**Background**

We make conveyor modules and sell them through dealers to builders of assembly lines. Their twin-track lines carry workpiece pallets on two narrow belts. Customers need a driven 90° curve that takes a pallet from one track and hands it to the next, turned with the bend. This is a middle-priced product. Our shop saws, drills, machines and assembles. We buy sheet metal, extrusions, castings, mouldings, coatings and standard parts from regional suppliers.

**Goals**

- Turn pallets 240 mm wide, 160 or 240 mm long, up to 20 kg, at 6 to 18 m/min. Pallets do not queue on the curve.
- Run both tracks' ends from one gearmotor, with no other power, compressed air or sensors.
- Keep fingers out of belt nips.
- Share main parts with a later curve of the opposite hand.

**Constraints**

- Volume: 600 a year.
- Tracks: 255 mm over the beams; belts 25 mm wide on 210 mm centres. The next track's end heads have 10 mm T-slots underneath, 80 mm below the conveying surface, with 6 mm lips. They carry the curve.
- Line builders' accessories fit 10 mm T-slots.
- Gearmotor: the line builder's, about 90 W, with a 17 mm hexagon hollow shaft. Its face needs a 47 mm bore and three M5 threads on a 60 mm circle. The input must take 9 Nm.
- Guides: 100 N sideways.
- Plan: within 620 by 620 mm without gearmotor. Height: at most 140 mm below the conveying surface and 30 mm above it.
- Mass: at most 17 kg, so that one fitter can lift it.
- Dry indoor use, no relubrication. Surfaces that touch pallets must drain static.

The designer's answer:

**What has to turn, and how**

The tracks fix the corner. Measured from its inside, the two lanes lie at 22.5 and 232.5 mm, and a pallet's centre at 127.5 mm.

A turntable would have to stop the pallet, swing its 339 mm diagonal and let it go again. That needs a stop, a sensor and a second actuator, which the brief rules out. Two belts on concentric arcs keep the pallet moving, but here the inner one would run at a tenth of the outer one's speed. Even to bring it up to two thirds, the inner radius must be 420 mm. The outer lane then lies at 630 mm, already outside the 620 mm plan.

So I drive only the pallet's outer half. One round belt runs in an arc over a fixed deck, and guides do the turning. Short toothed belts in four heads bring the pallet in and take it out.

The guides decide whether it passes. The outer guide's edge has a 278 mm radius, and its middle lies 244 mm from the corner. The inner guide's rounded nose stands back 35 mm on the other side, so the diagonal has 279 mm clear. A 240 mm pallet with both outer corners on the arc needs its width plus the arc's rise over its length: 240 + 27 = 267 mm. That leaves 12 mm. The 160 mm pallet has 27 mm. A 320 mm pallet would need 291 mm and jam, so it needs other guides. The inner guide slides 2 mm each way along the diagonal for setting on site.

**Belt speeds and levels**

Each head has a T5 belt, 25 mm wide, on a 46-tooth wheel. With the belt's back, the wheel reaches 37.2 mm below the shaft, and the housing's floor lies at 38. One more tooth would leave practically no clearance. At 230 mm a turn, 6 to 18 m/min needs 26 to 78 rpm. A 13-tooth roller at each nose brings the belt to within 1.7 mm of the head's end, so the pallet crosses a short gap.

The round belt's lane is 167 mm from the corner, 1.31 times the radius of the pallet's centre, so it should run about that much faster than the head belts. A pulley with a 49 mm pitch radius on the same shaft gives 49/36.6 = 1.34. The head belts have fabric backs, so that they slide under the pallet while the round belt grips.

The round belt must also carry the weight. Its crown stands 0.8 mm above the head belts. Under load it sinks 0.2 mm onto its trough, which leaves 0.6 mm.

In a plain curved groove the belt would rub round the whole bend: at friction 0.2, its tension would grow 1.4 times over 90°. Instead, four ball-bearing rollers on a 142 mm radius carry the bend. They are 55.4 mm apart and 48 mm across. Five would be 44 mm apart and would overlap. An outer roller holds the belt against each end roller.

Below, one level pulley of the same pitch radius turns the return run. The two runs lie 98 mm apart. With 4 mm above the upper one's centre and 21 mm of bearing, bush, tray and screw head below the lower one's, the unit reaches 123 mm below the conveying surface.

The round belt turns the entry shaft at 1:1, so one gearmotor runs all four heads.

**Torque and shafts**

If a pallet jams with its whole 196 N on the round belt, friction of 0.7 above and about 0.2 below gives 176 N, or 8.6 Nm at 49 mm. I estimate that the belt slips at about 9 Nm, which protects the rest. Normal running is nearer 3 Nm by estimate, or 25 W at 78 rpm, well inside a 90 W gearmotor even with a worm's losses. A jam at top speed takes about 70 W and may trip the motor's protection.

The shaft is 17 mm hexagon steel, like the gearmotor's socket, so pulley and hubs need no keys. At 9 Nm its torsion is 9,000/924 = 10 MPa. An acetal coupling on its end carries the same hexagon into the gearmotor; bored 9 mm for a screw head, it sees about 11 MPa. At slip the two strands pull about 230 N together, which bends it at 20 MPa. The hexagon is 19.6 mm over its corners, so each hollow hub has a 21 mm bore and 25 mm seats for two sealed 6005 bearings. Their 47 mm outside also suits the motor face. The hub grips the hexagon over only 10 mm, so two heads may be 2 mm out of line without binding.

**Frame and heads**

Two slotted 6063 beams, 45 by 90 mm, form the outer sides and take the line builder's accessories. A thick 6061 angle stands at the inner corner, where a beam's 90 mm height would reach through the deck. It is 0.53 kg in aluminium and would be 1.5 kg in steel. A cross member ties it low down, and the 4 mm roller plate ties it 54 mm higher. A full pallet at the inner entry head's free end gives 196 N × 130 mm, a couple of 470 N over those 54 mm.

One head design serves four places: 2,400 housings and 4,800 cheeks a year, enough for die-casting in A380. The cheeks hold the bearings and drop into a U-shaped housing, so a complete shaft goes in from above. Dowel sleeves round the mounting screws set each head's position.

The curve hangs from the four track joints, and a pallet in mid-bend lies outside the line between the outer two. With pallet and curve both taken 127.5 mm from the corner, which is on the safe side, the outer joints carry (196 + 150) N × 221/148.5 = 515 N, or about 260 N each. The inner joints are pulled the other way. That is why I use 8 mm steel joining plates and hammer-head bolts, which hold in both directions. The gearmotor's weight comes on top, mostly at the outer exit joint, and a heavy one needs a leg under the beams.

**Making the rest**

Deck and guides are cut from polyethylene sheet, in a static-dissipative grade. Deck rollers and the return pulley are turned from acetal. The round-belt pulleys on the shafts are moulded in glass-filled polyamide, their guards and the side strips in unreinforced polyamide, the guide strips in polyethylene; all need draft and even walls. The plates beside those pulleys are 2 mm aluminium, each held by two M5 screws in its guard's bosses. Brackets are laser-cut and bent steel. Bearings, belts, slot nuts and screws are bought. There are no cables or hoses apart from the gearmotor's own.

**Building and servicing**

Slot nuts go in first, then the beams are joined. The roller plate places the deck rails before they are tightened. Rollers, cross member and post follow, then the housings. Each shaft is built on the bench with its two heads' cheeks and belts and its pulley's guard and plate, and lowered in. After the deck, the round belt is threaded, welded about 7% short and stretched onto its pulleys, so it needs no tensioner. On the shafts it goes on from the guard's side, since the plate stands in the way on the other. Guides and connectors go on last.

The price is paid in service. A new round belt is welded in place. A new head belt means taking off the guides and their bracket, slipping off the round belt and lifting out a shaft.

**Check against the brief**

- Pallet sizes: they fit, with 12 mm clear in mid-bend and 8.5 mm between the guides on the tracks, or 10 and 7 mm with the inner guide set fully in. Turning without a jam and leaving square at all speeds: to be tested.
- 6 to 18 m/min: met, at 26 to 78 rpm.
- 9 Nm input: met in the steel shaft, with 10 MPa in torsion and 20 MPa in bending against a yield of about 375 MPa. It isn't shown yet for the plastics. The coupling's 11 MPa leaves out pressure on the hexagon's edges, creep and fatigue, and the pulley's hub is only 2.6 mm thick over the hexagon's corners. Both have to be calculated before release; the belt's slip torque is to be tested.
- One gearmotor, no other supply: met.
- Track interface: met. These heads reach 93 mm below the conveying surface, and 13 mm blocks pack up to the next heads' 80 mm.
- Gearmotor interface: met for the face, with its 47 mm bore and three M5 threads on 60 mm, but open for the depth. The coupling's hexagon starts 26 mm outside the head's face, so the gearmotor needs a flange of about that depth. The line builder has yet to confirm one; otherwise coupling and shaft end must be shortened.
- 100 N on the guides: met for strength by calculation, about 52 MPa in the inner bracket and 94 MPa in an outer tab, against yields of 355 and 235 MPa. Whether the inner guide keeps its setting is to be tested, since its screws clamp plastic.
- Plan: met, 536 by 563 mm with bracket and coupling, where 620 by 620 is allowed.
- Height: met, 123 mm below (limit 140) and 23 mm above (limit 30), over the screw heads.
- Mass: met by estimate. I aimed for 13.6 kg, and my tally is about 15.3 kg of the 17 allowed. The finger covers still missing must fit into the rest.
- Fingers: not met. Fillers close the nips under the deck and most of those at the shafts' pulleys. Beside each of these pulleys they alone would leave a tapering gap, 13 mm at its mouth, so a fixed plate covers the open side up to the belt's centre line. About 5 mm stays open between plate and belt, and 8 mm over the guard on the other side. Both gaps have still to be checked against the distances to a nip in ISO 13857; if they are too wide, plate and guard must reach closer to the belt. The deck rollers' nips are open from above. Before release they need fixed covers that reach up to the belt, but the axle heads stand only 0.8 mm below the conveying surface. So rollers and axles must come down, and it has to be worked out and tried how low the rollers' upper lips can be before the belt climbs out. A test finger must then reach no nip. The model doesn't have these covers and lower rollers yet.
- Static: dissipative grades wherever pallets touch; resistance to be tested.
- No relubrication: met, with sealed bearings.
- Opposite hand: post, rails and heads are shared; that curve is still to be drawn.
- Cost: not costed. Parts, assembly and the share of the moulds and dies at 600 a year must be priced before tools are ordered.

design.py (build123d, millimetres) builds the pieces and their assembly, and ends with product, the parts list, where each made piece names the folder of its shop programs. Its other words: bodies: what moves as one, the first standing still; joins: how the copies of a body hold; joints: a tree, each at 0 in the pose drawn; holds_by: the pair that keeps a setting, or hand, or load; flexible: thin and springy; stops: copies that meet at the end of a range; couples: gears, screws, belts and cables; order: each copy with the way it comes from, and how far; show: about six seconds of the product at work; stands: false if it is held, hung or bolted down; mounted: what a wall, door or bench holds; part_of: the larger machine; in_place: wound, tied or threaded where it sits; carries: the load of its use; yearly: how many are made in a year; spec: the ratings, loads, sizes and flows of such a product; tools: tool points with their payload. Part 1 of 2:

FILE: design.py
"""Driven 90 degree curve of a twin-track pallet line, track width 240, as sold without its gearmotor.

The origin is the deck's inner corner. Pallets come in along -y and leave along +x.
The guides are those for pallets 240 wide and up to 240 long, of 20 kg.
"""
from math import asin, atan2, cos, degrees, hypot, pi, radians, sin, tan

from build123d import *


# Track and levels
TRACK = 240
CONVEYING_Z = 123
SHAFT_Z = 70
CLEAR = {3: 3.4, 4: 4.5, 5: 5.5, 6: 6.6, 8: 9}  # clearance holes, ISO 273 medium
SINK = 2.24  # countersink over thread size, ISO 10642
PRESS = 0.01  # interference of steel seats
PLASTIC_PRESS, BARB = 0.15, 0.3  # seats in plastics, and the ring that snaps over a bearing
LEAD_IN = 0.5

# Profiles, 10 mm slot system
BEAM_W, BEAM_H, BEAM_Z, BEAM_R = 45, 90, 32, 1.5
BEAM_WALL = 2
FRAME = TRACK + 15
DECK = FRAME - BEAM_W
LANES = (BEAM_W / 2, FRAME - BEAM_W / 2)
SLOT_W, SLOT_LIP, SLOT_ROOM, SLOT_DEPTH, SLOT_BEVEL = 10.2, 6, 20, 12.5, 3
SLOT_LEVELS = (22.5, 67.5)
LOW_SLOT_Z, HIGH_SLOT_Z = (BEAM_Z + level for level in SLOT_LEVELS)
CORE_D, CORE_LEVELS, CORE_TAP = 6.8, (22.5, 52.5), 22  # ports for the heads' M8 screws
PILOT_D, PILOT_SLIP, PILOT_BORE, PILOT_L = 10, 10.03, 8.4, 6  # dowel sleeves round those screws place and clock each head
SCORE_LEVEL, SCORE_DEPTH = 37, 0.5
END_CAP_T, END_CAP_WALL = 4, 2
PEG_D, PEG_L, PEG_BORE, PEG_RIB_D, PEG_OVER_RIBS = 6.8, 8, 4, 1.2, 7.15  # the ribs crush in the beam's ports
POST_LEG, POST_T, POST_TAP = 85, 18, 12
CROSS_X = 72
CROSS_L = DECK - POST_T
ANGLE_LEG, ANGLE_W, ANGLE_HOLE = 40, 40, 24
BRACKET_T = 4  # also the inside radius of the bends

# Round belt and deck
BELT_D, GROOVE_R = 9.6, 5.2  # a 10 mm belt, as thin as its stretch makes it
BELT_Z = 119  # under a pallet its crown stays 0.6 above the head belts, so that it takes the weight and turns the pallet
PULLEY_PITCH_R = BELT_Z - SHAFT_Z
RETURN_Z = SHAFT_Z - PULLEY_PITCH_R
TROUGH_Z, TROUGH_W = 114, 12  # its round bottom lies 0.2 under the belt until a pallet presses that down
RAMP_L, RAMP_DROP = 8, 1  # the trough's floor falls away at both mouths
ARC_R, ARC_COUNT = 142, 4
ARC_STEP = 90 / ARC_COUNT
ARC_ROLLER_ROOT, OUTER_ROLLER_ROOT, ROLLER_LIP = 46, 34, 1
ARC_PITCH_R, OUTER_PITCH_R = (ARC_ROLLER_ROOT + BELT_D) / 2, (OUTER_ROLLER_ROOT + BELT_D) / 2
PINCH_ANGLE = 7  # where the outer rollers meet the belt on the end rollers
BELT_LANE = ARC_R * cos(radians(ARC_STEP / 2)) + ARC_PITCH_R
DECK_T, DECK_TOP, DECK_GAP, POCKET_GAP = 10, 120.5, 0.5, 1.5
DECK_Z = DECK_TOP - DECK_T
BASE_T, BASE_WINDOW, BASE_R = 4, (30, 105), 6  # the roller plate under the deck
BASE_Z = DECK_Z - BASE_T
BASE_SCREW, BASE_HEAD_D, BASE_HEAD_H = 61, 13, 4  # its screws, whose heads lie in the deck's underside
POST_H = BASE_Z - BEAM_Z
POST_SCREWS = (21, CROSS_X)
RAIL_SCREWS, RAIL_INSET = (10, 87), 15
RAIL_W, RAIL_H, RAIL_FROM, RAIL_TO, RAIL_BOLTS = 30, 14, 2, 95, (22, 72)
ROLLER_Z, ROLLER_H, ROLLER_FLOOR, ROLLER_BORE = 112, 10, 1, 22
AXLE_HEAD_D, AXLE_HEAD_H, AXLE_KEY, AXLE_KEY_DEPTH = 16, 1.2, 5, 4
AXLE_SHOULDER, AXLE_L, AXLE_RELIEF_D, AXLE_RELIEF = 13.5, 27, 6.2, 2.5
SPACER_D, SPACER_NECK, SPACER_STEP = 20, 14.5, 0.6
SHOULDER_HOLES = (10.2, 11)  # in the roller plate; the outer rollers' axles are placed by their threads in the rails
SPACER_H = ROLLER_Z + ROLLER_FLOOR - DECK_Z

# Ball bearings: bore, outside, width
SHAFT_BEARING = (25, 47, 12)  # 6005
ROLLER_BEARING = (10, 26, 8)  # 6000
NOSE_BEARING = (6, 13, 5)  # 686
RETURN_BEARING = (15, 35, 11)  # 6202

# Return run
RETURN_AT = BELT_LANE - PULLEY_PITCH_R
RETURN_W, RETURN_BORE = 16, 30
BUSH_D, BUSH_SEAT, BUSH_BORE = 20, 5, 8.2
BUSH_H = BEAM_Z - RETURN_Z - RETURN_BEARING[2] / 2
CARRIER_W, CARRIER_FOOT, CARRIER_BACK, CARRIER_PITCH = 70, 40, 35, 44
CARRIER_HOLE = RETURN_AT - CROSS_X - BEAM_W / 2
TRAY_T, TRAY_REACH, TRAY_BACK, TRAY_H, TRAY_CORNER, TRAY_BEVEL = 2, 59, 60, 23, 30, 4
TRAY_Z = RETURN_Z - RETURN_BEARING[2] / 2 - BUSH_H - TRAY_T
NIP_GAP, NIP_TIP, NIP_SCREWS = 2, 32, (-35, 45)  # the filler between the return strands, from the pulley's axis
NIP_H = BEAM_Z - TRAY_Z - TRAY_T

# Heads, about the shaft's axis: x along the track, y across, z up
HEAD_L, HEAD_W, HEAD_BEVEL = 130, 69.2, 18
HEAD_END, HEAD_SIDE = HEAD_L / 2, HEAD_W / 2
HEAD_BOTTOM, SEAM, CHEEK_TOP = -40, 29, 47.5
TONGUE_TOP_W, TONGUE_W, TONGUE_DROP, TONGUE_R, TONGUE_GAP = 74, 70, 35, 8, 0.4
SEAM_CORNER = 2
HEAD_WALL, HEAD_FLOOR, OUTER_LEAN, INNER_LEAN = 3, 2, 1, 1.6
CAST_DRAFT, CORE_DRAFT, PIN_DRAFT, CHEEK_LEAN = 2.5, 1.3, 3, 0.5
CAST_STOCK, CAST_R, CAST_FILLET = 0.3, 1, 0.8
PAD_T, PAD_W, BOSS_D, CHEEK_TAP = 5, 15, 9, 12
PILLAR_D, PILLAR_CORE_D = 13.5, 12
NUT_X, NUT_SLOT_END = 52, 43
NUT_BLOCK_TOP = HEAD_BOTTOM + SLOT_DEPTH + HEAD_WALL
MOUNT_LEVELS = [BEAM_Z + level - SHAFT_Z for level in CORE_LEVELS]
END_HOLE_D, END_HOLE_Y, END_HOLE_LEVELS = 6, 17, (0, -24)
DIMPLE_L, DIMPLE_W, DIMPLE_DEPTH, DIMPLE_Y, DIMPLE_Z = 7, 3.5, 1.5, 11, 23.5  # oblong recesses under each nose
CHEEK_IN, CHEEK_PLATE, CHEEK_ROOF, CHEEK_SOLE = 13.5, 4, 6, 3
CHEEK_T = HEAD_SIDE - CHEEK_IN
SOLE_START, CHEEK_POCKET_END, PIN_BOSS_D, DOWEL_CORE = 39, 46, 10, 16
SCREW_Y, CHEEK_SCREW_X, STRIP_SCREW_X, KEY_HOLE = 25, 45, 33, 10
FLANGE_PCD, FLANGE_TAP, FLANGE_DRILL = 60, 12, 4.2  # motor flange: three M5
BEARING_BOSS_D, SHOULDER_D, BEARING_Y = 54, 41, 16.5
BEARING_FACE = BEARING_Y + SHAFT_BEARING[2]
CLIP_GROOVE_D, CLIP_GROOVE_W, CLIP_T = 49.5, 1.85, 1.75  # DIN 472, 47
PRY_D, PRY_Z, PRY_DEPTH = 7, 23, 1.5
STRIP_T, STRIP_IN, STRIP_WALL, STRIP_HOLE, STRIP_LEAD = 4, 15.3, 2.5, 9.5, (3, 1)  # a lead is its length and its rise
GUIDE_STRIP_T, GUIDE_STRIP_IN, GUIDE_STRIP_END, GUIDE_STRIP_HOLE = 7.5, 17, 62.5, 7.5
GUIDE_STRIP_LEAD = (58, 4.2)  # starts 0.7 behind the outer guide's face
MOULD_DRAFT, MOULD_FILLET, WALL_LEAN = 1, 0.7, 0.3

# Head belts: T5 to DIN 7721, 350 long
T5_PITCH, T5_TEETH, T5_BELT_TEETH, T5_W = 5, 46, 70, 25  # the largest wheel that the head holds
T5_PITCH_R = T5_PITCH * T5_TEETH / (2 * pi)
T5_CORD, T5_BACK = 0.42, 0.58  # from the pitch line to the land and to the back
T5_TOOTH, T5_GAP, T5_SMALL_GAP = (2.65, 1.2, 20), (3.32, 1.95, 25), (2.96, 1.25, 25)  # width, height, flank angle; gaps N and SE
WHEEL_W, WHEEL_RIM_D, WHEEL_HUB_D, WHEEL_WEB = 25, 64, 34, 3
WHEEL_LAND, WHEEL_RELIEF = 16, 0.6  # the teeth are parallel over the land; their ends fall away by 0.05 to leave the mould
NOSE_TEETH, NOSE_X = 13, 52.4  # here the belt is stretched by 0.13, to about 80 N a strand
TAKE_UP, TAKE_UP_Y = (-0.5, 1), 18  # each nose axle lies in slots, and two M3 screws draw it outward
NOSE_JOURNAL, NOSE_SLOT, NOSE_SLOT_DEPTH = 5.992, 6.1, 7.5  # the journal is 6 g6: the standing inner rings slide on, so the bearings keep their play
NOSE_AXLE_L, NOSE_COLLAR_D, NOSE_COLLAR_L = 41.8, 8, 14.9
NOSE_PRESS, NOSE_BORE = 0.015, 11.5  # an N7 seat in each end of the roller, and the shoulder that is caught between the two bearings
NOSE_PITCH_R = T5_PITCH * NOSE_TEETH / (2 * pi)
NOSE_Z = CONVEYING_Z - SHAFT_Z - T5_BACK - NOSE_PITCH_R
PIN_D, PIN_L, PIN_DRILL, PIN_DEPTH, DOWEL_X = 6, 40, 5.8, 7, 20
BED_L, BED_W, BED_H, BED_BEVEL = 81, 30, 15, 3
BED_CHANNEL, BED_LIP, BED_RIM = T5_W + 0.6, 1.5, 4.5  # the channel keeps the belt on its wheels and off the cheeks
BED_TOP = NOSE_PITCH_R - T5_CORD - T5_TOOTH[1] + BED_LIP

# Shafts: drawn hexagon to EN 10278
HEX, HEX_BORE, END_PLAY, END_TAP = 17, 17.1, 0.5, 14
SHAFT_START = LANES[0] - BEARING_FACE - END_PLAY
SHAFT_END = LANES[1] + BEARING_FACE + END_PLAY
COUPLING_D, COUPLING_BODY, COUPLING_L, COUPLING_HOLE, COUPLING_TIP = 30, 30, 51, 9, 14
COUPLING_HEX, COUPLING_NECK_D, COUPLING_NECK, COUPLING_CONE = 16.9, 21, 2, 5
COUPLING_SOCKET, COUPLING_SEAT = 22, 36
IDLER_L = SHAFT_END - SHAFT_START
DRIVE_L = IDLER_L + COUPLING_SOCKET
HUB_D, HUB_FLANGE_D, HUB_BORE, HUB_LAND, HUB_CONE = 28, 30, 21, 10, 20  # the drill's cone leads the shaft into the land
HUB_POINT = HUB_LAND / 2 - HEX_BORE / 2 * tan(radians(HUB_CONE))
PULLEY_D, PULLEY_W, PULLEY_RIM_D, PULLEY_DISH_D, PULLEY_WEB = 100, 17, 90, 80, 3
PULLEY_HUB_D, PULLEY_HUB_L = 25, 24
COVER_D, COVER_WALL, COVER_L, PULLEY_SPACER_L = 25, 2.3, 38, 24
SLEEVE_D, SLEEVE_WALL, SLEEVE_L, SLEEVE_AT = 32, 3.4, 37, 51.5
GUARD_R, GUARD_H, GUARD_WALL, GUARD_BORE = 42.5, 20.5, 2.5, 29
FILLER_H, FILLER_L, FILLER_TIP, FILLER_GAP = 41, 64.5, 39, 1.5  # the wedge holds the pulley plate 1.7 off the pulley's rim
PULLEY_PLATE_T, PULLEY_PLATE_FROM, PULLEY_PLATE_TO = 2, 16, 63  # from the shaft's axis toward the deck
PULLEY_PLATE_TAP, PULLEY_PLATE_SCREWS = 12, ((54, -31), (54, 31))
CAP_D, CAP_T, CAP_PLUG, CAP_BEAD = 49, 1.5, 4, 0.3

# Guides
GUIDE_Z, GUIDE_T = BEAM_Z + BEAM_H, 20
GUIDE_TOP = GUIDE_Z + GUIDE_T
GUIDE_SIZE = TRACK + 45.5
GUIDE_CORNER_R, GUIDE_EDGE_R, GUIDE_TAIL, TAIL_EDGE = 25, 278, 45, 253
REBATE_EDGE, REBATE_H, REBATE_BACK, REBATE_R = 268, 7.5, 2, 6
TAB_X, TAB_W, TAB_REACH, TAB_DROP, TAB_HOLE = 15, 26, 27, 38, 16
INNER_REACH, INNER_BACK, INNER_TIP, INNER_APEX, INNER_NOSE_R = 200, 43, -1, 15, 45
INNER_SCREW, INNER_SCREW_LANE = 150, 29
INNER_TRIM = 2  # the inner guide is set to the pallet along the diagonal, so far each way
ARM_T, ARM_FROM, ARM_TO, ARM_H, ARM_HOLE, GUSSET = 3, 24, 250, 60, 242, 130
ARM_FACE = HEAD_SIDE - LANES[0]
LEG_FROM, LEG_TO, ARM_SCREW_HOLE = 40, 117, 6  # the legs lie on the inner heads and cover their bores
LEG_H = GUIDE_Z - SHAFT_Z - HEAD_BOTTOM

# Track connectors
PLATE_T, PLATE_W, PLATE_FROM, PLATE_TO, PLATE_R = 8, 25, -14, 52, 2  # from the slot nut's screw
BLOCK_X, BLOCK_L, BLOCK_W, BLOCK_H = 38, 29, 20, 13  # packs up to the underside of the next track's end head
BLOCK_HOLE_D, BLOCK_HOLE_PITCH, BLOCK_HOLE_DEPTH = 4, 21, 2.5
BLOCK_PIN_Z, BLOCK_PIN_L, BLOCK_PIN_DEPTH = 5, 20, 7
BLOCK_BORE, BLOCK_LAND, BLOCK_RELIEF = 8 - PLASTIC_PRESS, 1.5, 8.4  # a short land holds the bolt's head up for the next track's slot, and lets it turn
HAMMER_LIFT = 0.5  # the head turns so far above that slot's lips
TIE_T, TIE_W, TIE_L, TIE_PITCH, SHIM_T = 6, 22, 50, 30, 2
WASHER_T, END_WASHER_T = 1.6, 1.25


def polar(radius, angle, z=0):
    return Vector(radius * cos(radians(angle)), radius * sin(radians(angle)), z)


def twin(point):
    """The same place on the entry side: mirrored about the corner's diagonal."""
    point = Vector(point)
    return Vector(point.Y, point.X, point.Z)


def across(y):
    """A sketch plane with x along the track and y up, that looks toward -y."""
    return Plane.XZ.offset(-y)


ARC_ROLLERS = [polar(ARC_R, 180 + (k + 0.5) * ARC_STEP) for k in range(ARC_COUNT)]
ENTRY_PINCH = ARC_ROLLERS[0] + polar(ARC_PITCH_R + OUTER_PITCH_R, 180 + PINCH_ANGLE)
OUTER_ROLLERS = [ENTRY_PINCH, twin(ENTRY_PINCH)]
POST_HOLES = [side((-s, -POST_T / 2)) for side in (Vector, twin) for s in POST_SCREWS]
DECK_HOLES = POST_HOLES + [side((-s, RAIL_INSET - DECK)) for side in (Vector, twin) for s in RAIL_SCREWS]
BASE_HOLES = [side((-BASE_SCREW, y)) for y in (RAIL_INSET - DECK, -POST_T / 2) for side in (Vector, twin)]
NIP_HOLES = [Vector(RETURN_AT - CROSS_X, y) for y in NIP_SCREWS]
TAB_HOLES = [side((-TAB_X, -FRAME - TAB_HOLE)) for side in (Vector, twin)]
CORNER_HOLE = Vector(-LANES[1], -LANES[1])
INNER_HOLES = [side((INNER_SCREW, INNER_SCREW_LANE)) for side in (Vector, twin)]
ARM_HOLES = [side((ARM_HOLE, INNER_SCREW_LANE)) for side in (Vector, twin)]
FLANGE_HOLES = [polar(FLANGE_PCD / 2, angle) for angle in (0, 90, 180)]
PIN_HOLES = [(x, NOSE_Z) for x in (-DOWEL_X, DOWEL_X)]
TAKE_UP_X = HEAD_END - CHEEK_LEAN * (NOSE_Z - SEAM) / (CHEEK_TOP - SEAM)
END_HOLES = [(y, z) for y in (-END_HOLE_Y, END_HOLE_Y) for z in END_HOLE_LEVELS]
UP = (Align.CENTER, Align.CENTER, Align.MIN)
DOWN = (Align.CENTER, Align.CENTER, Align.MAX)


# Sketches that several pieces share

def corners(sketch, *points):
    return [sketch.vertices().sort_by_distance(Vector(point))[0] for point in points]


def rims(part, diameter):
    """The circular edges of one diameter, lowest first."""
    return part.edges().filter_by(GeomType.CIRCLE).filter_by(lambda e: abs(2 * e.radius - diameter) < 1e-3).sort_by(Axis.Z)


def outline(*points):
    with BuildSketch() as shape:
        with BuildLine():
            Polyline(*points, close=True)
        make_face()
    return shape.sketch


def symmetric(*half):
    """A polygon from its right half."""
    return outline(*half, *[(-x, y) for x, y in reversed(half)])


def hexagon(flats):
    with BuildSketch() as shape:
        RegularPolygon(flats / 2, 6, major_radius=False)
    return shape.sketch


def hex_bore(start, end):
    """The way of the shaft through a hub, with a stepped lead-in at each end."""
    with BuildPart() as bore:
        extrude(Plane.XY.offset(start) * hexagon(HEX_BORE), end - start)
        for z, inward in ((start, LEAD_IN), (end, -LEAD_IN)):
            loft([Plane.XY.offset(z) * hexagon(HEX_BORE + 3 * LEAD_IN), Plane.XY.offset(z + inward) * hexagon(HEX_BORE + LEAD_IN)], ruled=True)
    return bore.part


def bent_section(along_x, along_y, t):
    """A sheet bent at a radius of its thickness, with the outer corner at the origin."""
    with BuildSketch() as section:
        add(outline((0, 0), (along_x, 0), (along_x, t), (t, t), (t, along_y), (0, along_y)))
        fillet(corners(section, (0, 0)), 2 * t)
        fillet(corners(section, (t, t)), t)
    return section.sketch


def slot_section():
    """A T-slot that opens at y = 0 and runs in along +y."""
    mouth, room = SLOT_W / 2, SLOT_ROOM / 2
    return symmetric((mouth, 0), (mouth, SLOT_LIP), (room, SLOT_LIP), (room, SLOT_DEPTH - SLOT_BEVEL), (room - SLOT_BEVEL, SLOT_DEPTH))


def corner_void():
    size = (BEAM_W - SLOT_ROOM) / 2 - 2 * BEAM_WALL
    with BuildSketch() as void:
        with Locations((BEAM_W / 2 - BEAM_WALL - size / 2, BEAM_WALL + size / 2 - BEAM_W / 2)):
            RectangleRounded(size, size, 1)
    return void.sketch


def beam_section():
    half, wall, (low, high) = BEAM_W / 2, BEAM_WALL, SLOT_LEVELS
    slot, void = slot_section(), corner_void()
    floor, ceiling, neck = low + SLOT_ROOM / 2 + wall, high - SLOT_ROOM / 2 - wall, half - SLOT_DEPTH - wall
    with BuildSketch() as chambers:
        add(outline((wall / 2, floor - 3 * wall), (neck - wall, floor - 3 * wall), (neck + 2 * wall, floor), (half - wall, floor),
                    (half - wall, ceiling), (neck + 2 * wall, ceiling), (neck - wall, ceiling + 3 * wall), (wall / 2, ceiling + 3 * wall)))
        with Locations(*[(0, level) for level in CORE_LEVELS]):
            Circle(PILOT_D / 2 + wall, mode=Mode.SUBTRACT)
        fillet(chambers.vertices(), 0.8)
        mirror(about=Plane.YZ)
    with BuildSketch() as section:
        RectangleRounded(BEAM_W, BEAM_H, BEAM_R, align=(Align.CENTER, Align.MIN))
        add(chambers.sketch, mode=Mode.SUBTRACT)
        sides = [Location((side * half, level), side * 90) for side in (1, -1) for level in SLOT_LEVELS]
        with Locations(Pos(0, 0), Location((0, BEAM_H), 180), *sides):
            add(slot, mode=Mode.SUBTRACT)
        with Locations(*[Location((0, level), turn) for level, turn in ((low, 0), (low, -90), (high, 90), (high, 180))]):
            add(void, mode=Mode.SUBTRACT)
        with Locations((half, SCORE_LEVEL), (-half, SCORE_LEVEL)):
            RegularPolygon(SCORE_DEPTH, 4, mode=Mode.SUBTRACT)
        with Locations(*[(0, level) for level in (*CORE_LEVELS, high)]):
            Circle(CORE_D / 2, mode=Mode.SUBTRACT)
    return section.sketch


def cross_section():
    slot, void = slot_section(), corner_void()
    with BuildSketch() as section:
        RectangleRounded(BEAM_W, BEAM_W, BEAM_R)
        with PolarLocations(BEAM_W / 2, 4):
            add(slot, rotation=90, mode=Mode.SUBTRACT)
        with PolarLocations(0, 4):
            add(void, mode=Mode.SUBTRACT)
        Circle(CORE_D / 2, mode=Mode.SUBTRACT)
    return section.sketch


# Frame

def make_front_beam():
    with BuildPart() as beam:
        extrude(beam_section(), DECK)
        with Locations(*[(0, level, DECK) for level in CORE_LEVELS], *[(0, level, 0) for level in SLOT_LEVELS]):
            Hole(8 / 2, CORE_TAP)
        with Locations(*[(0, level, DECK) for level in CORE_LEVELS]):
            Hole(PILOT_D / 2, PILOT_L / 2)
    return beam.part


def make_side_beam():
    with BuildPart() as beam:
        extrude(beam_section(), FRAME)
        with Locations(*[(0, level, FRAME) for level in CORE_LEVELS]):
            CounterBoreHole(8 / 2, PILOT_D / 2, PILOT_L / 2, CORE_TAP)
        with Locations(*[Location((0, level, BEAM_W / 2), (0, 90, 0)) for level in SLOT_LEVELS]):
            Hole(CLEAR[6] / 2)  # lets the key reach the central screws
    return beam.part


def make_cross_member():
    with BuildPart() as member:
        extrude(cross_section(), CROSS_L)
        with Locations((0, 0, CROSS_L)):
            Hole(8 / 2, CORE_TAP)
    return member.part


def make_corner_post():
    """Carries both inner heads and the deck's corner. It is drilled alike in both legs, for either hand of curve."""
    with BuildPart() as post:
        with BuildSketch():
            Rectangle(POST_LEG, POST_T, align=Align.MIN)
            Rectangle(POST_T, POST_LEG, align=Align.MIN)
        extrude(amount=POST_H)
        for side in (Vector, twin):
            with Locations(*[Plane(side((LANES[0], 0, level)), z_dir=side((0, -1, 0))) for level in CORE_LEVELS]):
                CounterBoreHole(8 / 2, PILOT_D / 2, PILOT_L / 2, POST_T)
            with Locations(Plane(side((CROSS_X, 0, CORE_LEVELS[0])), z_dir=side((0, -1, 0)))):
                CounterSinkHole(CLEAR[8] / 2, SINK * 8 / 2, POST_T, 90)
        with Locations(*[(-hole.X, -hole.Y, POST_H) for hole in POST_HOLES]):
            Hole(5 / 2, POST_TAP)
        with Locations(*[(-hole.X, -hole.Y, POST_H) for hole in BASE_HOLES[2:]]):
            Hole(6 / 2, POST_TAP + 2)
    return post.part


def make_frame_angle():
    with BuildPart() as angle:
        with BuildSketch():
            Rectangle(ANGLE_LEG, BRACKET_T, align=Align.MIN)
            Rectangle(BRACKET_T, ANGLE_LEG, align=Align.MIN)
        extrude(amount=ANGLE_W / 2, both=True)
        with Locations(Location((ANGLE_HOLE, 0, 0), (90, 0, 0)), Location((0, ANGLE_HOLE, 0), (0, 90, 0))):
            Hole(CLEAR[8] / 2)
    return angle.part


def make_end_cap():
    with BuildPart() as cap:
        with BuildSketch():
            with Locations((0, BEAM_H / 2)):
                RectangleRounded(BEAM_W, BEAM_H, BEAM_R)
        extrude(amount=END_CAP_T, taper=MOULD_DRAFT)
        fillet(cap.edges().group_by(Axis.Z)[-1], 1)
        with BuildSketch():
            with Locations((0, BEAM_H / 2)):
                RectangleRounded(BEAM_W - 2 * END_CAP_WALL, BEAM_H - 2 * END_CAP_WALL, 1)
        extrude(amount=END_CAP_T - END_CAP_WALL, taper=MOULD_DRAFT, mode=Mode.SUBTRACT)
        fillet(cap.faces().filter_by(Plane.XY).sort_by(Axis.Z)[1].edges(), MOULD_FILLET)
        root, pegs = Plane.XY.offset(END_CAP_T - END_CAP_WALL), [(0, level) for level in SLOT_LEVELS]
        with BuildSketch(root):  # hollow pegs
            with Locations(*pegs):
                Circle(PEG_D / 2)
        extrude(amount=-root.origin.Z - PEG_L, taper=0.5)
        with BuildSketch(root):  # their ribs leave the tips free as a lead-in
            with Locations(*pegs), PolarLocations((PEG_OVER_RIBS - PEG_RIB_D) / 2, 4):
                Circle(PEG_RIB_D / 2)
        extrude(amount=-PEG_L, taper=0.5)
        with Locations(root), Locations(*pegs):
            Cone((PEG_BORE + WALL_LEAN) / 2, PEG_BORE / 2, END_CAP_T + PEG_L, align=DOWN, mode=Mode.SUBTRACT)
    return cap.part


def make_deck_rail():
    """Lies on a beam's inner face. Turned over, it serves the other beam."""
    with BuildPart() as rail:
        with BuildSketch(Plane.YZ.offset(RAIL_FROM)):
            Rectangle(RAIL_W, RAIL_H, align=(Align.MIN, Align.CENTER))
        extrude(amount=RAIL_TO - RAIL_FROM)
        with Locations(*[(x, RAIL_INSET) for x in RAIL_SCREWS]):
            Hole(5 / 2)
        with Locations((BASE_SCREW, RAIL_INSET)):
            Hole(6 / 2)
        with Locations((-ENTRY_PINCH.Y, DECK + ENTRY_PINCH.X)):
            Hole(8 / 2)
        with Locations(*[Location((x, 0, 0), (90, 0, 0)) for x in RAIL_BOLTS]):
            Hole(CLEAR[8] / 2)
    return rail.part


# Deck, rollers and round belt

def arc_run(radius, lead):
    """The way round the arc rollers at a radius from their axes, starting and ending lead beyond the deck."""
    with BuildLine() as run:
        last = Vector(ARC_ROLLERS[0].X - radius, lead)
        end = twin(last)
        for k, centre in enumerate(ARC_ROLLERS):
            wrap = CenterArc(centre, radius, 180 + k * ARC_STEP, ARC_STEP)
            Line(last, wrap @ 0)
            last = wrap @ 1
        Line(last, end)
    return run.wire()


def pocket_radius(root):
    return root / 2 + ROLLER_LIP + POCKET_GAP


def roller_plate_plan():
    edge, (near, far) = DECK - DECK_GAP, BASE_WINDOW
    with BuildSketch() as window:
        add(outline((-near, -near), (-far, -near), (-near, -far)))
        fillet(window.vertices(), BASE_R)
    with BuildSketch() as plan:
        add(outline((-DECK_GAP, -DECK_GAP), (-edge, -DECK_GAP), (-edge, -RAIL_TO), (-RAIL_TO, -edge), (-DECK_GAP, -edge)))
        fillet(plan.vertices(), 2)
        add(window.sketch, mode=Mode.SUBTRACT)
        for centres, hole in (*zip((ARC_ROLLERS, OUTER_ROLLERS), SHOULDER_HOLES), (DECK_HOLES, CLEAR[6]), (BASE_HOLES, CLEAR[6])):
            with Locations(*centres):
                Circle(hole / 2, mode=Mode.SUBTRACT)
    return plan.sketch


def make_roller_plate():
    """Carries the rollers' axles, metal on metal, and ties the corner post to both beams."""
    with BuildPart() as plate:
        extrude(roller_plate_plan(), BASE_T)
    return plate.part


def trough_section():
    """A U whose round bottom is centred on the origin."""
    with BuildSketch() as section:
        Circle(TROUGH_W / 2)
        Rectangle(TROUGH_W, TROUGH_W, align=(Align.CENTER, Align.MIN))
    return section.sketch


def make_deck():
    level = TROUGH_Z + TROUGH_W / 2 - DECK_TOP
    run = arc_run(ARC_PITCH_R, -RAMP_L).moved(Pos(0, 0, level))
    with BuildPart() as deck:
        with BuildSketch():
            Rectangle(DECK - DECK_GAP, DECK - DECK_GAP, align=Align.MAX)
        extrude(amount=-DECK_T)
        sweep(Plane.XZ.offset(RAMP_L) * Pos(-BELT_LANE, level) * trough_section(), run, mode=Mode.SUBTRACT)
        for side in (Vector, twin):
            fall = side((RAMP_L, 0, -RAMP_DROP))
            start = Plane(side((-RAMP_L, -BELT_LANE, level)), x_dir=Vector(0, 0, 1).cross(fall), z_dir=side((1, 0, 0)))
            extrude(start * trough_section(), 2 * fall.length, dir=fall, mode=Mode.SUBTRACT)
        for centres, root in ((ARC_ROLLERS, ARC_ROLLER_ROOT), (OUTER_ROLLERS, OUTER_ROLLER_ROOT)):
            with Locations(*centres):
                Hole(pocket_radius(root))
        with Locations(*DECK_HOLES):
            CounterSinkHole(CLEAR[5] / 2, SINK * 5 / 2, counter_sink_angle=90)
        with Locations(*lifted(BASE_HOLES, -DECK_T)):
            Hole(BASE_HEAD_D / 2, BASE_HEAD_H)
    return deck.part


def grooved_wheel(root, outside, width, groove_z, bore, seat, floor):
    """A disc with a groove for the round belt, and a bearing seat between a shoulder below and a barb above."""
    with BuildPart() as wheel:
        Cylinder(outside / 2, width, align=UP)
        with Locations((0, 0, groove_z)):
            Torus(root / 2 + GROOVE_R, GROOVE_R, mode=Mode.SUBTRACT)
        with Locations((0, 0, width)):
            CounterBoreHole(bore / 2, seat / 2 - BARB, width - floor)
        chamfer(rims(wheel, seat - 2 * BARB)[-1], LEAD_IN)
        with Locations((0, 0, floor)):
            Cylinder((seat - PLASTIC_PRESS) / 2, width - 2 * floor, align=UP, mode=Mode.SUBTRACT)
    return wheel.part


def deck_roller(root):
    return grooved_wheel(root, root + 2 * ROLLER_LIP, ROLLER_H, BELT_Z - ROLLER_Z, ROLLER_BORE, ROLLER_BEARING[1], ROLLER_FLOOR)


def make_arc_roller():
    return deck_roller(ARC_ROLLER_ROOT)


def make_outer_roller():
    return deck_roller(OUTER_ROLLER_ROOT)


def make_roller_axle():
    with BuildPart() as axle:
        Cylinder(AXLE_HEAD_D / 2, AXLE_HEAD_H, align=UP)
        Cylinder((ROLLER_BEARING[0] + PRESS) / 2, AXLE_SHOULDER, align=DOWN)
        Cylinder(AXLE_RELIEF_D / 2, AXLE_L, align=DOWN)
        with Locations((0, 0, -AXLE_L)):
            Cylinder(8 / 2, AXLE_L - AXLE_SHOULDER - AXLE_RELIEF, align=UP)
        chamfer([rims(axle, AXLE_HEAD_D)[0], rims(axle, ROLLER_BEARING[0] + PRESS)[0]], LEAD_IN)
        chamfer(rims(axle, 8)[0], 2 * LEAD_IN)
        extrude(Plane.XY.offset(AXLE_HEAD_H) * hexagon(AXLE_KEY), -AXLE_KEY_DEPTH, mode=Mode.SUBTRACT)
        with Locations((0, 0, AXLE_HEAD_H)):
            Hole(AXLE_KEY / 2, AXLE_KEY_DEPTH + 1)  # room for the broach's chips
    return axle.part


def make_roller_spacer():
    with BuildPart() as spacer:
        Cylinder(SPACER_D / 2, SPACER_H - SPACER_STEP, align=UP)
        Cylinder(SPACER_NECK / 2, SPACER_H, align=UP)
        Hole((ROLLER_BEARING[0] + 0.2) / 2)
    return spacer.part


def make_round_belt():
    upper = arc_run(ARC_PITCH_R, HEAD_END).moved(Pos(0, 0, BELT_Z))
    with BuildPart() as belt:
        with BuildLine() as path:
            add(upper)
            for side in (Vector, twin):
                under = side((HEAD_END, -BELT_LANE, RETURN_Z))
                ThreePointArc(side((HEAD_END, -BELT_LANE, BELT_Z)), side((HEAD_END + PULLEY_PITCH_R, -BELT_LANE, SHAFT_Z)), under)
                Line(under, side((-RETURN_AT, -BELT_LANE, RETURN_Z)))
            ThreePointArc(*[Vector(-RETURN_AT, -RETURN_AT) + polar(PULLEY_PITCH_R, angle, RETURN_Z) for angle in (180, 225, 270)])
        loop = path.wire()
        with BuildSketch(Plane(loop @ 0, z_dir=loop % 0)):
            Circle(BELT_D / 2)
        sweep(path=loop)
    return belt.part


def make_return_pulley():
    floor = (RETURN_W - RETURN_BEARING[2]) / 2
    return grooved_wheel(2 * PULLEY_PITCH_R - BELT_D, 2 * PULLEY_PITCH_R, RETURN_W, RETURN_W / 2, RETURN_BORE, RETURN_BEARING[1], floor)


def make_return_bush():
    with BuildPart() as bush:
        Cylinder(BUSH_D / 2, BUSH_H, align=UP)
        Cylinder((RETURN_BEARING[0] + PRESS) / 2, BUSH_H + BUSH_SEAT, align=UP)
        chamfer(rims(bush, RETURN_BEARING[0] + PRESS)[-1], LEAD_IN)
        Hole(BUSH_BORE / 2)
    return bush.part


def make_return_carrier():
    with BuildPart() as carrier:
        extrude(bent_section(CARRIER_FOOT, CARRIER_BACK, BRACKET_T), CARRIER_W / 2, both=True)
        with Locations(Location((CARRIER_HOLE, 0, 0), (90, 0, 0))):
            Hole(CLEAR[8] / 2)
        with Locations(*[Location((0, SLOT_LEVELS[0], side * CARRIER_PITCH / 2), (0, 90, 0)) for side in (1, -1)]):
            Hole(CLEAR[8] / 2)
    return carrier.part


def make_return_guard():
    """A tray under the return pulley, with a wall outside each strand. The filler's two screws keep it from turning."""
    edge = 2 * TRAY_T - TRAY_REACH
    with BuildPart() as tray:
        wall = Plane((-TRAY_CORNER, -TRAY_REACH, 0), x_dir=(0, 1, 0), z_dir=(1, 0, 0)) * bent_section(3 * TRAY_T, TRAY_H, TRAY_T)
        extrude(wall, TRAY_CORNER + TRAY_BACK)
        mirror(about=Plane((0, 0, 0), z_dir=(1, -1, 0)))
        extrude(outline((-TRAY_CORNER, edge), (TRAY_BACK, edge), (TRAY_BACK, TRAY_BACK - TRAY_BEVEL),
                        (TRAY_BACK - TRAY_BEVEL, TRAY_BACK), (edge, TRAY_BACK), (edge, -TRAY_CORNER)), TRAY_T)
        with Locations((0, 0), *NIP_HOLES):
            Hole(CLEAR[8] / 2)
    return tray.part


def return_filler_plan():
    rim, strand = PULLEY_PITCH_R + NIP_GAP, BELT_D / 2 + NIP_GAP - PULLEY_PITCH_R
    half = [(NIP_TIP, 0), (NIP_TIP, strand), (TRAY_BACK, strand), (TRAY_BACK, TRAY_BACK - TRAY_BEVEL)]
    with BuildSketch() as plan:
        add(outline(*half, *map(twin, reversed(half))))
        Circle(rim, mode=Mode.SUBTRACT)
    return plan.sketch


def make_return_filler():
    """Fills the room between the return pulley and both strands, so that no finger reaches a nip in either direction of running."""
    with BuildPart() as filler:
        extrude(return_filler_plan(), NIP_H)
        with Locations(*NIP_HOLES):
            Hole(CLEAR[8] / 2)
    return filler.part


# Heads

def head_plan(end=0.0, side=0.0):
    """The head's octagon, drawn in at its ends and at its sides."""
    x, y, flat = HEAD_END - end, HEAD_SIDE - side, HEAD_END - HEAD_BEVEL
    nose = y - (HEAD_SIDE - BEAM_W / 2) * (x - flat) / HEAD_BEVEL
    return symmetric((flat, -y), (x, -nose), (x, nose), (flat, y))


def tongue_outline(gap=0.0):
    with BuildSketch() as tongue:
        add(symmetric((TONGUE_W / 2 + gap, -TONGUE_DROP - gap), (TONGUE_TOP_W / 2 + gap, SEAM)))
        fillet(tongue.vertices().group_by(Axis.Y)[0], TONGUE_R + gap)
    return tongue.sketch


def housing_skin():
    with BuildPart() as skin:
        loft([Plane.XY.offset(HEAD_BOTTOM) * head_plan(side=OUTER_LEAN), Plane.XY.offset(SEAM) * head_plan()], ruled=True)
    return skin.part


def housing_room(lean):
    """The housing's inside at one level: a pillar for a cheek screw in each corner, and a pad for the mounting screws at each end."""
    bevel = degrees(atan2(HEAD_BEVEL, HEAD_SIDE - BEAM_W / 2))
    centre, radius = Vector(CHEEK_SCREW_X, SCREW_Y), PILLAR_D / 2 + lean
    flanks = [centre + polar(radius, bevel - 90), centre + polar(radius, 180)]
    with BuildSketch() as pillars:
        add(outline(flanks[0], flanks[0] + polar(PILLAR_D, bevel), flanks[1] + polar(PILLAR_D, 90), flanks[1]))
        with Locations(centre):
            Circle(radius)
        mirror(about=Plane.XZ)
        mirror(about=Plane.YZ)
    with BuildSketch() as room:
        add(head_plan(HEAD_WALL + lean, HEAD_WALL + lean))
        add(pillars.sketch, mode=Mode.SUBTRACT)
        with GridLocations(HEAD_L, 0, 2, 1):
            Rectangle(2 * (PAD_T + CAST_STOCK + lean), PAD_W + 2 * lean, mode=Mode.SUBTRACT)
        fillet(room.vertices().filter_by(lambda v: abs(v.Y) > flanks[1].Y + 1 or abs(v.X) > flanks[0].X + 1), CAST_R)
    return room.sketch


def housing_core():
    """The hollow of the casting."""
    floor = Plane.XY.offset(HEAD_BOTTOM + HEAD_FLOOR)
    rooms = [floor * housing_room(INNER_LEAN), Plane.XY.offset(SEAM) * housing_room(0)]
    with BuildPart() as core:
        loft(rooms, ruled=True)
        fillet(core.edges().group_by(Axis.Z)[0], CAST_FILLET)
        with BuildSketch(floor):  # blocks round the T-slots
            with GridLocations(HEAD_L, 0, 2, 1):
                SlotCenterToCenter(2 * (HEAD_END - NUT_SLOT_END), SLOT_ROOM + 2 * HEAD_WALL)
        extrude(amount=NUT_BLOCK_TOP - floor.origin.Z, taper=CAST_DRAFT, mode=Mode.SUBTRACT)
    return core.part


def housing_casting():
    """The housing before its slots and holes: a tub with a window for each cheek."""
    skin, core, window = housing_skin(), housing_core(), TONGUE_TOP_W / 2 + TONGUE_GAP
    with BuildPart() as housing:
        add(skin)
        add(core, mode=Mode.SUBTRACT)
        for side in (1, -1):
            extrude(across(side * CHEEK_IN) * tongue_outline(TONGUE_GAP), -side * HEAD_SIDE, mode=Mode.SUBTRACT)
        lead_in = symmetric((window - SEAM_CORNER, SEAM - 2 * SEAM_CORNER), (window + SEAM_CORNER, SEAM))
        extrude(Plane.XZ * lead_in, HEAD_W, both=True, mode=Mode.SUBTRACT)
        with BuildSketch(Plane.XY.offset(HEAD_BOTTOM)):  # the pillars are cored from below
            with GridLocations(2 * CHEEK_SCREW_X, 2 * SCREW_Y, 2, 2):
                Circle(PILLAR_CORE_D / 2)
        extrude(amount=SEAM - HEAD_BOTTOM - CHEEK_TAP, taper=CORE_DRAFT, mode=Mode.SUBTRACT)
    return housing.part


def end_dimples():
    with BuildPart() as dimples:
        with BuildSketch(Plane.YZ.offset(HEAD_END)):
            with Locations((-DIMPLE_Y, DIMPLE_Z), (DIMPLE_Y, DIMPLE_Z)):
                SlotOverall(DIMPLE_L, DIMPLE_W)
        extrude(amount=-DIMPLE_DEPTH, taper=3 * CAST_DRAFT)
    return dimples.part


def make_head_housing():
    casting, dimples = housing_casting(), end_dimples()
    with BuildPart() as housing:
        add(casting)
        with PolarLocations(0, 2):
            add(dimples, mode=Mode.SUBTRACT)
        with BuildSketch(Plane.XY.offset(NUT_BLOCK_TOP + 1)):
            Rectangle(HEAD_L - 2 * PAD_T, 1.5 * PAD_W)
        extrude(amount=SEAM - NUT_BLOCK_TOP, mode=Mode.SUBTRACT)
        for width, start in ((SLOT_W, 0), (SLOT_ROOM, SLOT_LIP)):  # 10 mm slots under both ends
            with BuildSketch(Plane.XY.offset(HEAD_BOTTOM + start)):
                with GridLocations(HEAD_L, 0, 2, 1):
                    SlotCenterToCenter(2 * (HEAD_END - NUT_SLOT_END), width)
            extrude(amount=SLOT_DEPTH - start, mode=Mode.SUBTRACT)
        for turn, mount in ((0, CLEAR[8]), (180, PILOT_SLIP)):
            with BuildSketch(Plane.YZ.rotated((0, 0, turn)).offset(HEAD_END)):
                with Locations(*[(0, z) for z in MOUNT_LEVELS]):
                    Circle(mount / 2)
                with Locations(*END_HOLES):
                    Circle(END_HOLE_D / 2)
            extrude(amount=-PAD_T - 2, mode=Mode.SUBTRACT)
        with Locations((0, 0, SEAM)), GridLocations(2 * CHEEK_SCREW_X, 2 * SCREW_Y, 2, 2):
            Hole(5 / 2, CHEEK_TAP + 1)
    return housing.part


def cheek_bar():
    with BuildPart() as bar:
        loft([Plane.XY.offset(SEAM) * head_plan(), Plane.XY.offset(CHEEK_TOP) * head_plan(end=CHEEK_LEAN)], ruled=True)
        split(bisect_by=across(CHEEK_IN), keep=Keep.BOTTOM)
    return bar.part


def cheek_core():
    """The cheek's hollow on the belt's side, with a boss left standing for each hole."""
    roof, sole, start = CHEEK_TOP - CHEEK_ROOF, SEAM + CHEEK_SOLE + CAST_STOCK, CHEEK_POCKET_END - 4 * CAST_R
    with BuildPart() as ends:
        with BuildSketch(across(CHEEK_IN)) as hook:
            add(outline((start, sole), (HEAD_END - HEAD_WALL, sole), (HEAD_END - HEAD_WALL, roof), (start, roof)))
            with Locations((HEAD_END, NOSE_Z)):
                SlotCenterToCenter(2 * (HEAD_END - NOSE_X), PIN_BOSS_D, mode=Mode.SUBTRACT)
            fillet(hook.vertices().group_by(Axis.X)[-1], CAST_R)
        extrude(amount=CHEEK_PLATE + 2 * CAST_R - CHEEK_T, taper=CAST_DRAFT)
        extrude(head_plan(side=CHEEK_PLATE), CHEEK_TOP, mode=Mode.INTERSECT)
        mirror(about=Plane.YZ)
    with BuildPart() as core:
        with BuildSketch(across(CHEEK_IN)) as plan:
            add(symmetric((SOLE_START, HEAD_BOTTOM), (SOLE_START, sole), (CHEEK_POCKET_END, sole), (CHEEK_POCKET_END, roof)))
            Circle(BEARING_BOSS_D / 2, mode=Mode.SUBTRACT)
            with Locations(*FLANGE_HOLES):
                Circle(BOSS_D / 2, mode=Mode.SUBTRACT)
            with Locations(*PIN_HOLES):
                Circle(PIN_BOSS_D / 2, mode=Mode.SUBTRACT)
            Rectangle(HEAD_WALL, CHEEK_TOP, align=(Align.CENTER, Align.MIN), mode=Mode.SUBTRACT)  # rib that carries the gearmotor's overhang
            fillet(plan.vertices(), 2 * CAST_R)
        extrude(amount=CHEEK_PLATE - CHEEK_T, taper=CAST_DRAFT)
        fillet(core.edges().group_by(Axis.Y)[-1], CAST_FILLET)
        add(ends.part)
    return core.part


def take_up_slots(width):
    back, forth = TAKE_UP
    with BuildSketch() as slots:
        with Locations((0, NOSE_Z)), GridLocations(2 * NOSE_X + back + forth, 0, 2, 1):
            SlotCenterToCenter(forth - back, width)
    return slots.sketch


def cheek_casting():
    """The cheek before its holes: a channel, from which a tongue hangs with the bearing's boss behind it."""
    face, bar, core = across(HEAD_SIDE), cheek_bar(), cheek_core()
    with BuildPart() as cheek:
        add(bar)
        extrude(face * tongue_outline(), CHEEK_T)
        add(core, mode=Mode.SUBTRACT)
        with BuildSketch(across(CHEEK_IN)):  # cored dowel holes
            with Locations(*PIN_HOLES):
                Circle(PIN_D / 2 - CAST_STOCK)
        extrude(amount=-DOWEL_CORE, taper=PIN_DRAFT, mode=Mode.SUBTRACT)
        extrude(across(CHEEK_IN) * take_up_slots(NOSE_SLOT - 2 * CAST_STOCK), CAST_STOCK - NOSE_SLOT_DEPTH, taper=PIN_DRAFT, mode=Mode.SUBTRACT)
        with BuildSketch(face):  # notch for prying the cap out
            with Locations((0, PRY_Z)):
                Circle(PRY_D / 2)
        extrude(amount=PRY_DEPTH, taper=3 * CAST_DRAFT, mode=Mode.SUBTRACT)
    return cheek.part


def make_head_cheek():
    casting = cheek_casting()
    with BuildPart() as cheek:
        add(casting)
        with Locations(Plane((0, HEAD_SIDE, 0), x_dir=(-1, 0, 0), z_dir=(0, 1, 0))):
            Hole(SHOULDER_D / 2)
            CounterSinkHole(SHAFT_BEARING[1] / 2, SHAFT_BEARING[1] / 2 + LEAD_IN, HEAD_SIDE - BEARING_Y, 90)
            with Locations(*FLANGE_HOLES):
                Hole(FLANGE_DRILL / 2)
                Hole(5 / 2, FLANGE_TAP)
        with Locations(across(BEARING_FACE)):
            Cylinder(CLIP_GROOVE_D / 2, CLIP_GROOVE_W, align=DOWN, mode=Mode.SUBTRACT)
        with Locations(*[Location((x, CHEEK_IN, z), (90, 0, 0)) for x, z in PIN_HOLES]):
            Hole(PIN_DRILL / 2, PIN_DEPTH + 1)
            CounterSinkHole(PIN_D / 2, PIN_D / 2 + LEAD_IN, PIN_DEPTH, 90)
        extrude(across(CHEEK_IN) * take_up_slots(NOSE_SLOT), -NOSE_SLOT_DEPTH, mode=Mode.SUBTRACT)
        with Locations(*[Plane((end * TAKE_UP_X, TAKE_UP_Y, NOSE_Z), z_dir=(end, 0, 0)) for end in (-1, 1)]):  # take-up screws
            CounterSinkHole(CLEAR[3] / 2, SINK * 3 / 2, TAKE_UP_X - NOSE_X, 90)
        with Locations((0, SCREW_Y, CHEEK_TOP)):
            with GridLocations(2 * CHEEK_SCREW_X, 0, 2, 1):
                CounterBoreHole(CLEAR[5] / 2, KEY_HOLE / 2, CHEEK_TOP - SEAM - CHEEK_SOLE, CHEEK_TOP - SEAM)
            with GridLocations(2 * STRIP_SCREW_X, 0, 2, 1):
                Hole(4 / 2, CHEEK_ROOF + 2)
    return cheek.part


def head_strip(thickness, inner, end, lead, key_hole):
    """A plastic strip on top of a cheek, hollow underneath."""
    (length, rise), flat = lead, HEAD_END - HEAD_BEVEL
    nose = HEAD_SIDE - (HEAD_SIDE - BEAM_W / 2) * (end - flat) / (HEAD_BEVEL - CHEEK_LEAN)
    with BuildSketch() as plan:
        add(symmetric((end - length, inner), (end, inner + rise), (end, nose), (flat, HEAD_SIDE)))
    with BuildPart() as hollow:
        with BuildSketch():
            add(plan.sketch)
            offset(amount=-STRIP_WALL, kind=Kind.INTERSECTION)
        extrude(amount=thickness - STRIP_WALL, taper=MOULD_DRAFT)
        for x, boss in ((CHEEK_SCREW_X, key_hole / 2 + STRIP_WALL + WALL_LEAN), (STRIP_SCREW_X, BOSS_D / 2)):
            with Locations((-x, SCREW_Y), (x, SCREW_Y)):
                Cone(boss, boss + WALL_LEAN / 2, thickness, align=UP, mode=Mode.SUBTRACT)
    with BuildPart() as strip:
        extrude(plan.sketch, thickness, taper=MOULD_DRAFT)
        chamfer(strip.edges().group_by(Axis.Z)[-1], LEAD_IN)
        add(hollow.part, mode=Mode.SUBTRACT)
        with Locations((0, SCREW_Y, thickness)):
            with GridLocations(2 * CHEEK_SCREW_X, 0, 2, 1):
                Cone(key_hole / 2 - WALL_LEAN / 2, key_hole / 2, thickness, align=DOWN, mode=Mode.SUBTRACT)
            with GridLocations(2 * STRIP_SCREW_X, 0, 2, 1):
                CounterSinkHole(CLEAR[4] / 2, SINK * 4 / 2, counter_sink_angle=90)
                Cone(CLEAR[4] / 2, (CLEAR[4] + WALL_LEAN) / 2, thickness, align=DOWN, mode=Mode.SUBTRACT)
    return strip.part


def make_side_strip():
    return head_strip(STRIP_T, STRIP_IN, HEAD_END - CHEEK_LEAN, STRIP_LEAD, STRIP_HOLE)


def make_guide_strip():
    return head_strip(GUIDE_STRIP_T, GUIDE_STRIP_IN, GUIDE_STRIP_END, GUIDE_STRIP_LEAD, GUIDE_STRIP_HOLE)


def head_belt_loop(rise):
    """The head belt's way round its wheel and nose rollers, rise outside the pitch line, anticlockwise from the bottom."""
    slope = degrees(atan2(NOSE_Z, NOSE_X) + asin((T5_PITCH_R - NOSE_PITCH_R) / hypot(NOSE_X, NOSE_Z)))
    with BuildLine():
        leave = CenterArc((0, 0), T5_PITCH_R + rise, -90, slope)
        front = CenterArc((NOSE_X, NOSE_Z), NOSE_PITCH_R + rise, slope - 90, 180 - slope)
        back = CenterArc((-NOSE_X, NOSE_Z), NOSE_PITCH_R + rise, 90, 180 - slope)
        arrive = CenterArc((0, 0), T5_PITCH_R + rise, 270 - slope, slope)
        edges = [leave, Line(leave @ 1, front @ 0), front, Line(front @ 1, back @ 0), back, Line(back @ 1, arrive @ 0), arrive]
    return Wire([edge.edge() for edge in edges])


def tooth_outline(width, height, flank):
    """A tooth that stands on y = 0 and points to +y, with its root carried a little below."""
    narrowing = height * sin(radians(flank)) / cos(radians(flank))
    return symmetric((width / 2, -T5_CORD), (width / 2, 0), (width / 2 - narrowing, height))


def make_head_belt():
    pitch_line, back, land = (head_belt_loop(rise) for rise in (0, T5_BACK, -T5_CORD))
    tooth, steps = tooth_outline(*T5_TOOTH), [k / T5_BELT_TEETH for k in range(T5_BELT_TEETH)]
    with BuildPart() as belt:
        with BuildSketch(Plane.XZ):
            add(Face(back))
            add(Face(land), mode=Mode.SUBTRACT)
            with Locations(*[Plane(pitch_line @ s, x_dir=pitch_line % s, z_dir=(0, 0, 1)).location * Pos(0, T5_CORD) for s in steps]):
                add(tooth)
        extrude(amount=T5_W / 2, both=True)
    return belt.part


def wheel_outline(count, gap_sizes):
    gap, radius = tooth_outline(*gap_sizes), T5_PITCH * count / (2 * pi) - T5_CORD
    with BuildSketch() as teeth:
        Circle(radius)
        with PolarLocations(radius, count):
            add(gap, rotation=90, mode=Mode.SUBTRACT)
    return teeth.sketch


def make_toothed_pulley():
    """It is pressed onto the hub's knurl, up to the flange."""
    teeth = wheel_outline(T5_TEETH, T5_GAP)
    with BuildPart() as wheel:
        extrude(teeth, WHEEL_LAND / 2)
        extrude(Plane.XY.offset(WHEEL_LAND / 2) * teeth, (WHEEL_W - WHEEL_LAND) / 2, taper=WHEEL_RELIEF)
        with BuildSketch(Plane.XZ) as dish:
            add(outline((WHEEL_HUB_D / 2 + WALL_LEAN, WHEEL_WEB / 2), (WHEEL_RIM_D / 2 - WALL_LEAN, WHEEL_WEB / 2),
                        (WHEEL_RIM_D / 2, WHEEL_W / 2), (WHEEL_HUB_D / 2, WHEEL_W / 2)))
            fillet(dish.vertices().group_by(Axis.Y)[0], 1)
        revolve(mode=Mode.SUBTRACT)
        mirror(about=Plane.XY)
        Hole((HUB_D - PLASTIC_PRESS) / 2)
        chamfer(rims(wheel, HUB_D - PLASTIC_PRESS), LEAD_IN)
    return wheel.part

def make_bearing_hub():
    """A hollow shaft in both bearings of a head. It holds the hexagon only by a short land in its middle,
    so the shaft can tilt by half a degree, and the two heads that share it may be 2 mm out of line."""
    seat = SHAFT_BEARING[0] + PRESS
    with BuildPart() as hub:
        Cylinder(seat / 2, 2 * BEARING_FACE)
        Cylinder(HUB_D / 2, 2 * BEARING_Y)
        with Locations((0, 0, BEARING_Y)):
            Cylinder(HUB_FLANGE_D / 2, BEARING_Y - WHEEL_W / 2, align=DOWN)
        chamfer([rims(hub, seat)[0], rims(hub, seat)[-1], rims(hub, HUB_D)[0]], LEAD_IN)
        with BuildSketch(Plane.XZ):
            add(outline((0, HUB_POINT), (HUB_BORE / 2, HUB_POINT + HUB_BORE / 2 * tan(radians(HUB_CONE))), (HUB_BORE / 2, BEARING_FACE), (0, BEARING_FACE)))
            mirror(about=Plane.XZ)
        revolve(mode=Mode.SUBTRACT)
        extrude(hexagon(HEX_BORE), BEARING_FACE, both=True, mode=Mode.SUBTRACT)
    return hub.part


def make_nose_roller():
    seat = NOSE_BEARING[1] - NOSE_PRESS
    with BuildPart() as roller:
        extrude(wheel_outline(NOSE_TEETH, T5_SMALL_GAP), WHEEL_W / 2, both=True)
        with Locations(Plane.XY.offset(WHEEL_W / 2), Plane.YX.offset(WHEEL_W / 2)):
            CounterBoreHole(NOSE_BORE / 2, seat / 2, NOSE_BEARING[2])
        chamfer([rims(roller, seat)[0], rims(roller, seat)[-1]], 0.3)
    return roller.part


def make_nose_axle():
    """Its collar lies between the two bearings, and is a little shorter than the roller's shoulder, so that they are not preloaded."""
    with BuildPart() as axle:
        Cylinder(NOSE_JOURNAL / 2, NOSE_AXLE_L)
        chamfer(rims(axle, NOSE_JOURNAL), LEAD_IN)
        Cylinder(NOSE_COLLAR_D / 2, NOSE_COLLAR_L)
        with Locations(*[Location((0, 0, side * TAKE_UP_Y), (90, 0, 0)) for side in (-1, 1)]):
            Hole(3 / 2)
    return axle.part


def make_slide_bed():
    """Carries and guides the head belt's upper run, and spaces the cheeks. Its origin lies between the two dowels."""
    with BuildPart() as bed:
        with Locations((0, 0, BED_TOP)):
            Box(BED_L, BED_W, BED_RIM, align=DOWN)
            Box(BED_L, 2 * CHEEK_IN, BED_H, align=DOWN)
        chamfer(bed.edges().filter_by(Axis.Y).group_by(Axis.Z)[-1], BED_BEVEL)
        with Locations((0, 0, BED_TOP)):
            Box(BED_L, BED_CHANNEL, BED_LIP, align=DOWN, mode=Mode.SUBTRACT)
        with Locations(Plane.XZ), GridLocations(2 * DOWEL_X, 0, 2, 1):
            Hole((PIN_D + 0.1) / 2)
    return bed.part


# Shafts

def hex_shaft(length, far_thread):
    with BuildPart() as shaft:
        Cylinder(HEX / 2 + 2, length, align=UP)
        chamfer(rims(shaft, HEX + 4), 2 + LEAD_IN)
        extrude(hexagon(HEX), length, mode=Mode.INTERSECT)
        Hole(6 / 2, END_TAP)
        with Locations((0, 0, length)):
            Hole(far_thread / 2, END_TAP)
    return shaft.part


def make_drive_shaft():
    return hex_shaft(DRIVE_L, 5)


def make_idler_shaft():
    return hex_shaft(IDLER_L, 6)


def make_coupling():
    """Its hexagon slides into the gearmotor's 17 mm hollow shaft."""
    with BuildPart() as coupling:
        with BuildSketch(Plane.XZ):
            add(outline((0, 0), (COUPLING_NECK_D / 2, 0), (COUPLING_NECK_D / 2, COUPLING_L - COUPLING_CONE), (COUPLING_TIP / 2, COUPLING_L), (0, COUPLING_L)))
        revolve()
        extrude(hexagon(COUPLING_HEX), COUPLING_L, mode=Mode.INTERSECT)
        Cylinder(COUPLING_NECK_D / 2, COUPLING_BODY + COUPLING_NECK, align=UP)
        Cylinder(COUPLING_D / 2, COUPLING_BODY, align=UP)
        chamfer(rims(coupling, COUPLING_D)[-1], 2 * LEAD_IN)
        extrude(hexagon(HEX_BORE), COUPLING_SOCKET, mode=Mode.SUBTRACT)
        Cone(HEX_BORE / 2 + 2, HEX_BORE / 2 - 1, 3, align=UP, mode=Mode.SUBTRACT)
        with Locations((0, 0, COUPLING_L)):
            CounterBoreHole(CLEAR[5] / 2, COUPLING_HOLE / 2, COUPLING_L - COUPLING_SEAT)
    return coupling.part


def make_belt_pulley():
    root, hub = PULLEY_PITCH_R - BELT_D / 2, PULLEY_HUB_D / 2
    with BuildPart() as pulley:
        with BuildSketch(Plane.XZ) as section:
            add(outline((0, 0), (PULLEY_D / 2, 0), (PULLEY_D / 2, PULLEY_W / 2), (PULLEY_RIM_D / 2, PULLEY_W / 2), (PULLEY_DISH_D / 2, PULLEY_WEB / 2),
                        (hub + WALL_LEAN, PULLEY_WEB / 2), (hub, PULLEY_HUB_L / 2), (0, PULLEY_HUB_L / 2)))
            fillet(corners(section, (PULLEY_DISH_D / 2, PULLEY_WEB / 2), (hub, PULLEY_WEB / 2)), 1)
            add(outline((root + GROOVE_R, 0), (PULLEY_D / 2, 0), (PULLEY_D / 2, GROOVE_R + 0.5), (root + GROOVE_R - 1, GROOVE_R - 0.1)), mode=Mode.SUBTRACT)
            mirror(about=Plane.XZ)
            with Locations((root + GROOVE_R, 0)):
                Circle(GROOVE_R, mode=Mode.SUBTRACT)
        revolve()
        add(hex_bore(-PULLEY_HUB_L / 2, PULLEY_HUB_L / 2), mode=Mode.SUBTRACT)
    return pulley.part


def guard_body(wall):
    """The guard's outside, or with a wall its hollow: a drum beside the pulley and a wedge between the strands."""
    with BuildPart() as body:
        with BuildSketch():
            Circle(GUARD_R - wall)
            Rectangle(FILLER_L - wall, 2 * (GUARD_R - wall), align=(Align.MIN, Align.CENTER))
        extrude(amount=FILLER_H - wall, taper=MOULD_DRAFT)
        with BuildSketch(Plane.XY.offset(GUARD_H - wall)):
            Circle(PULLEY_D / 2 + FILLER_GAP + wall)
        extrude(amount=FILLER_H, taper=-MOULD_DRAFT, mode=Mode.SUBTRACT)
        with BuildSketch(Plane.XY.offset(GUARD_H - wall)):
            Rectangle(2 * (FILLER_TIP + wall), 2 * PULLEY_D)
        extrude(amount=FILLER_H, taper=-MOULD_DRAFT, mode=Mode.SUBTRACT)
    return body.part
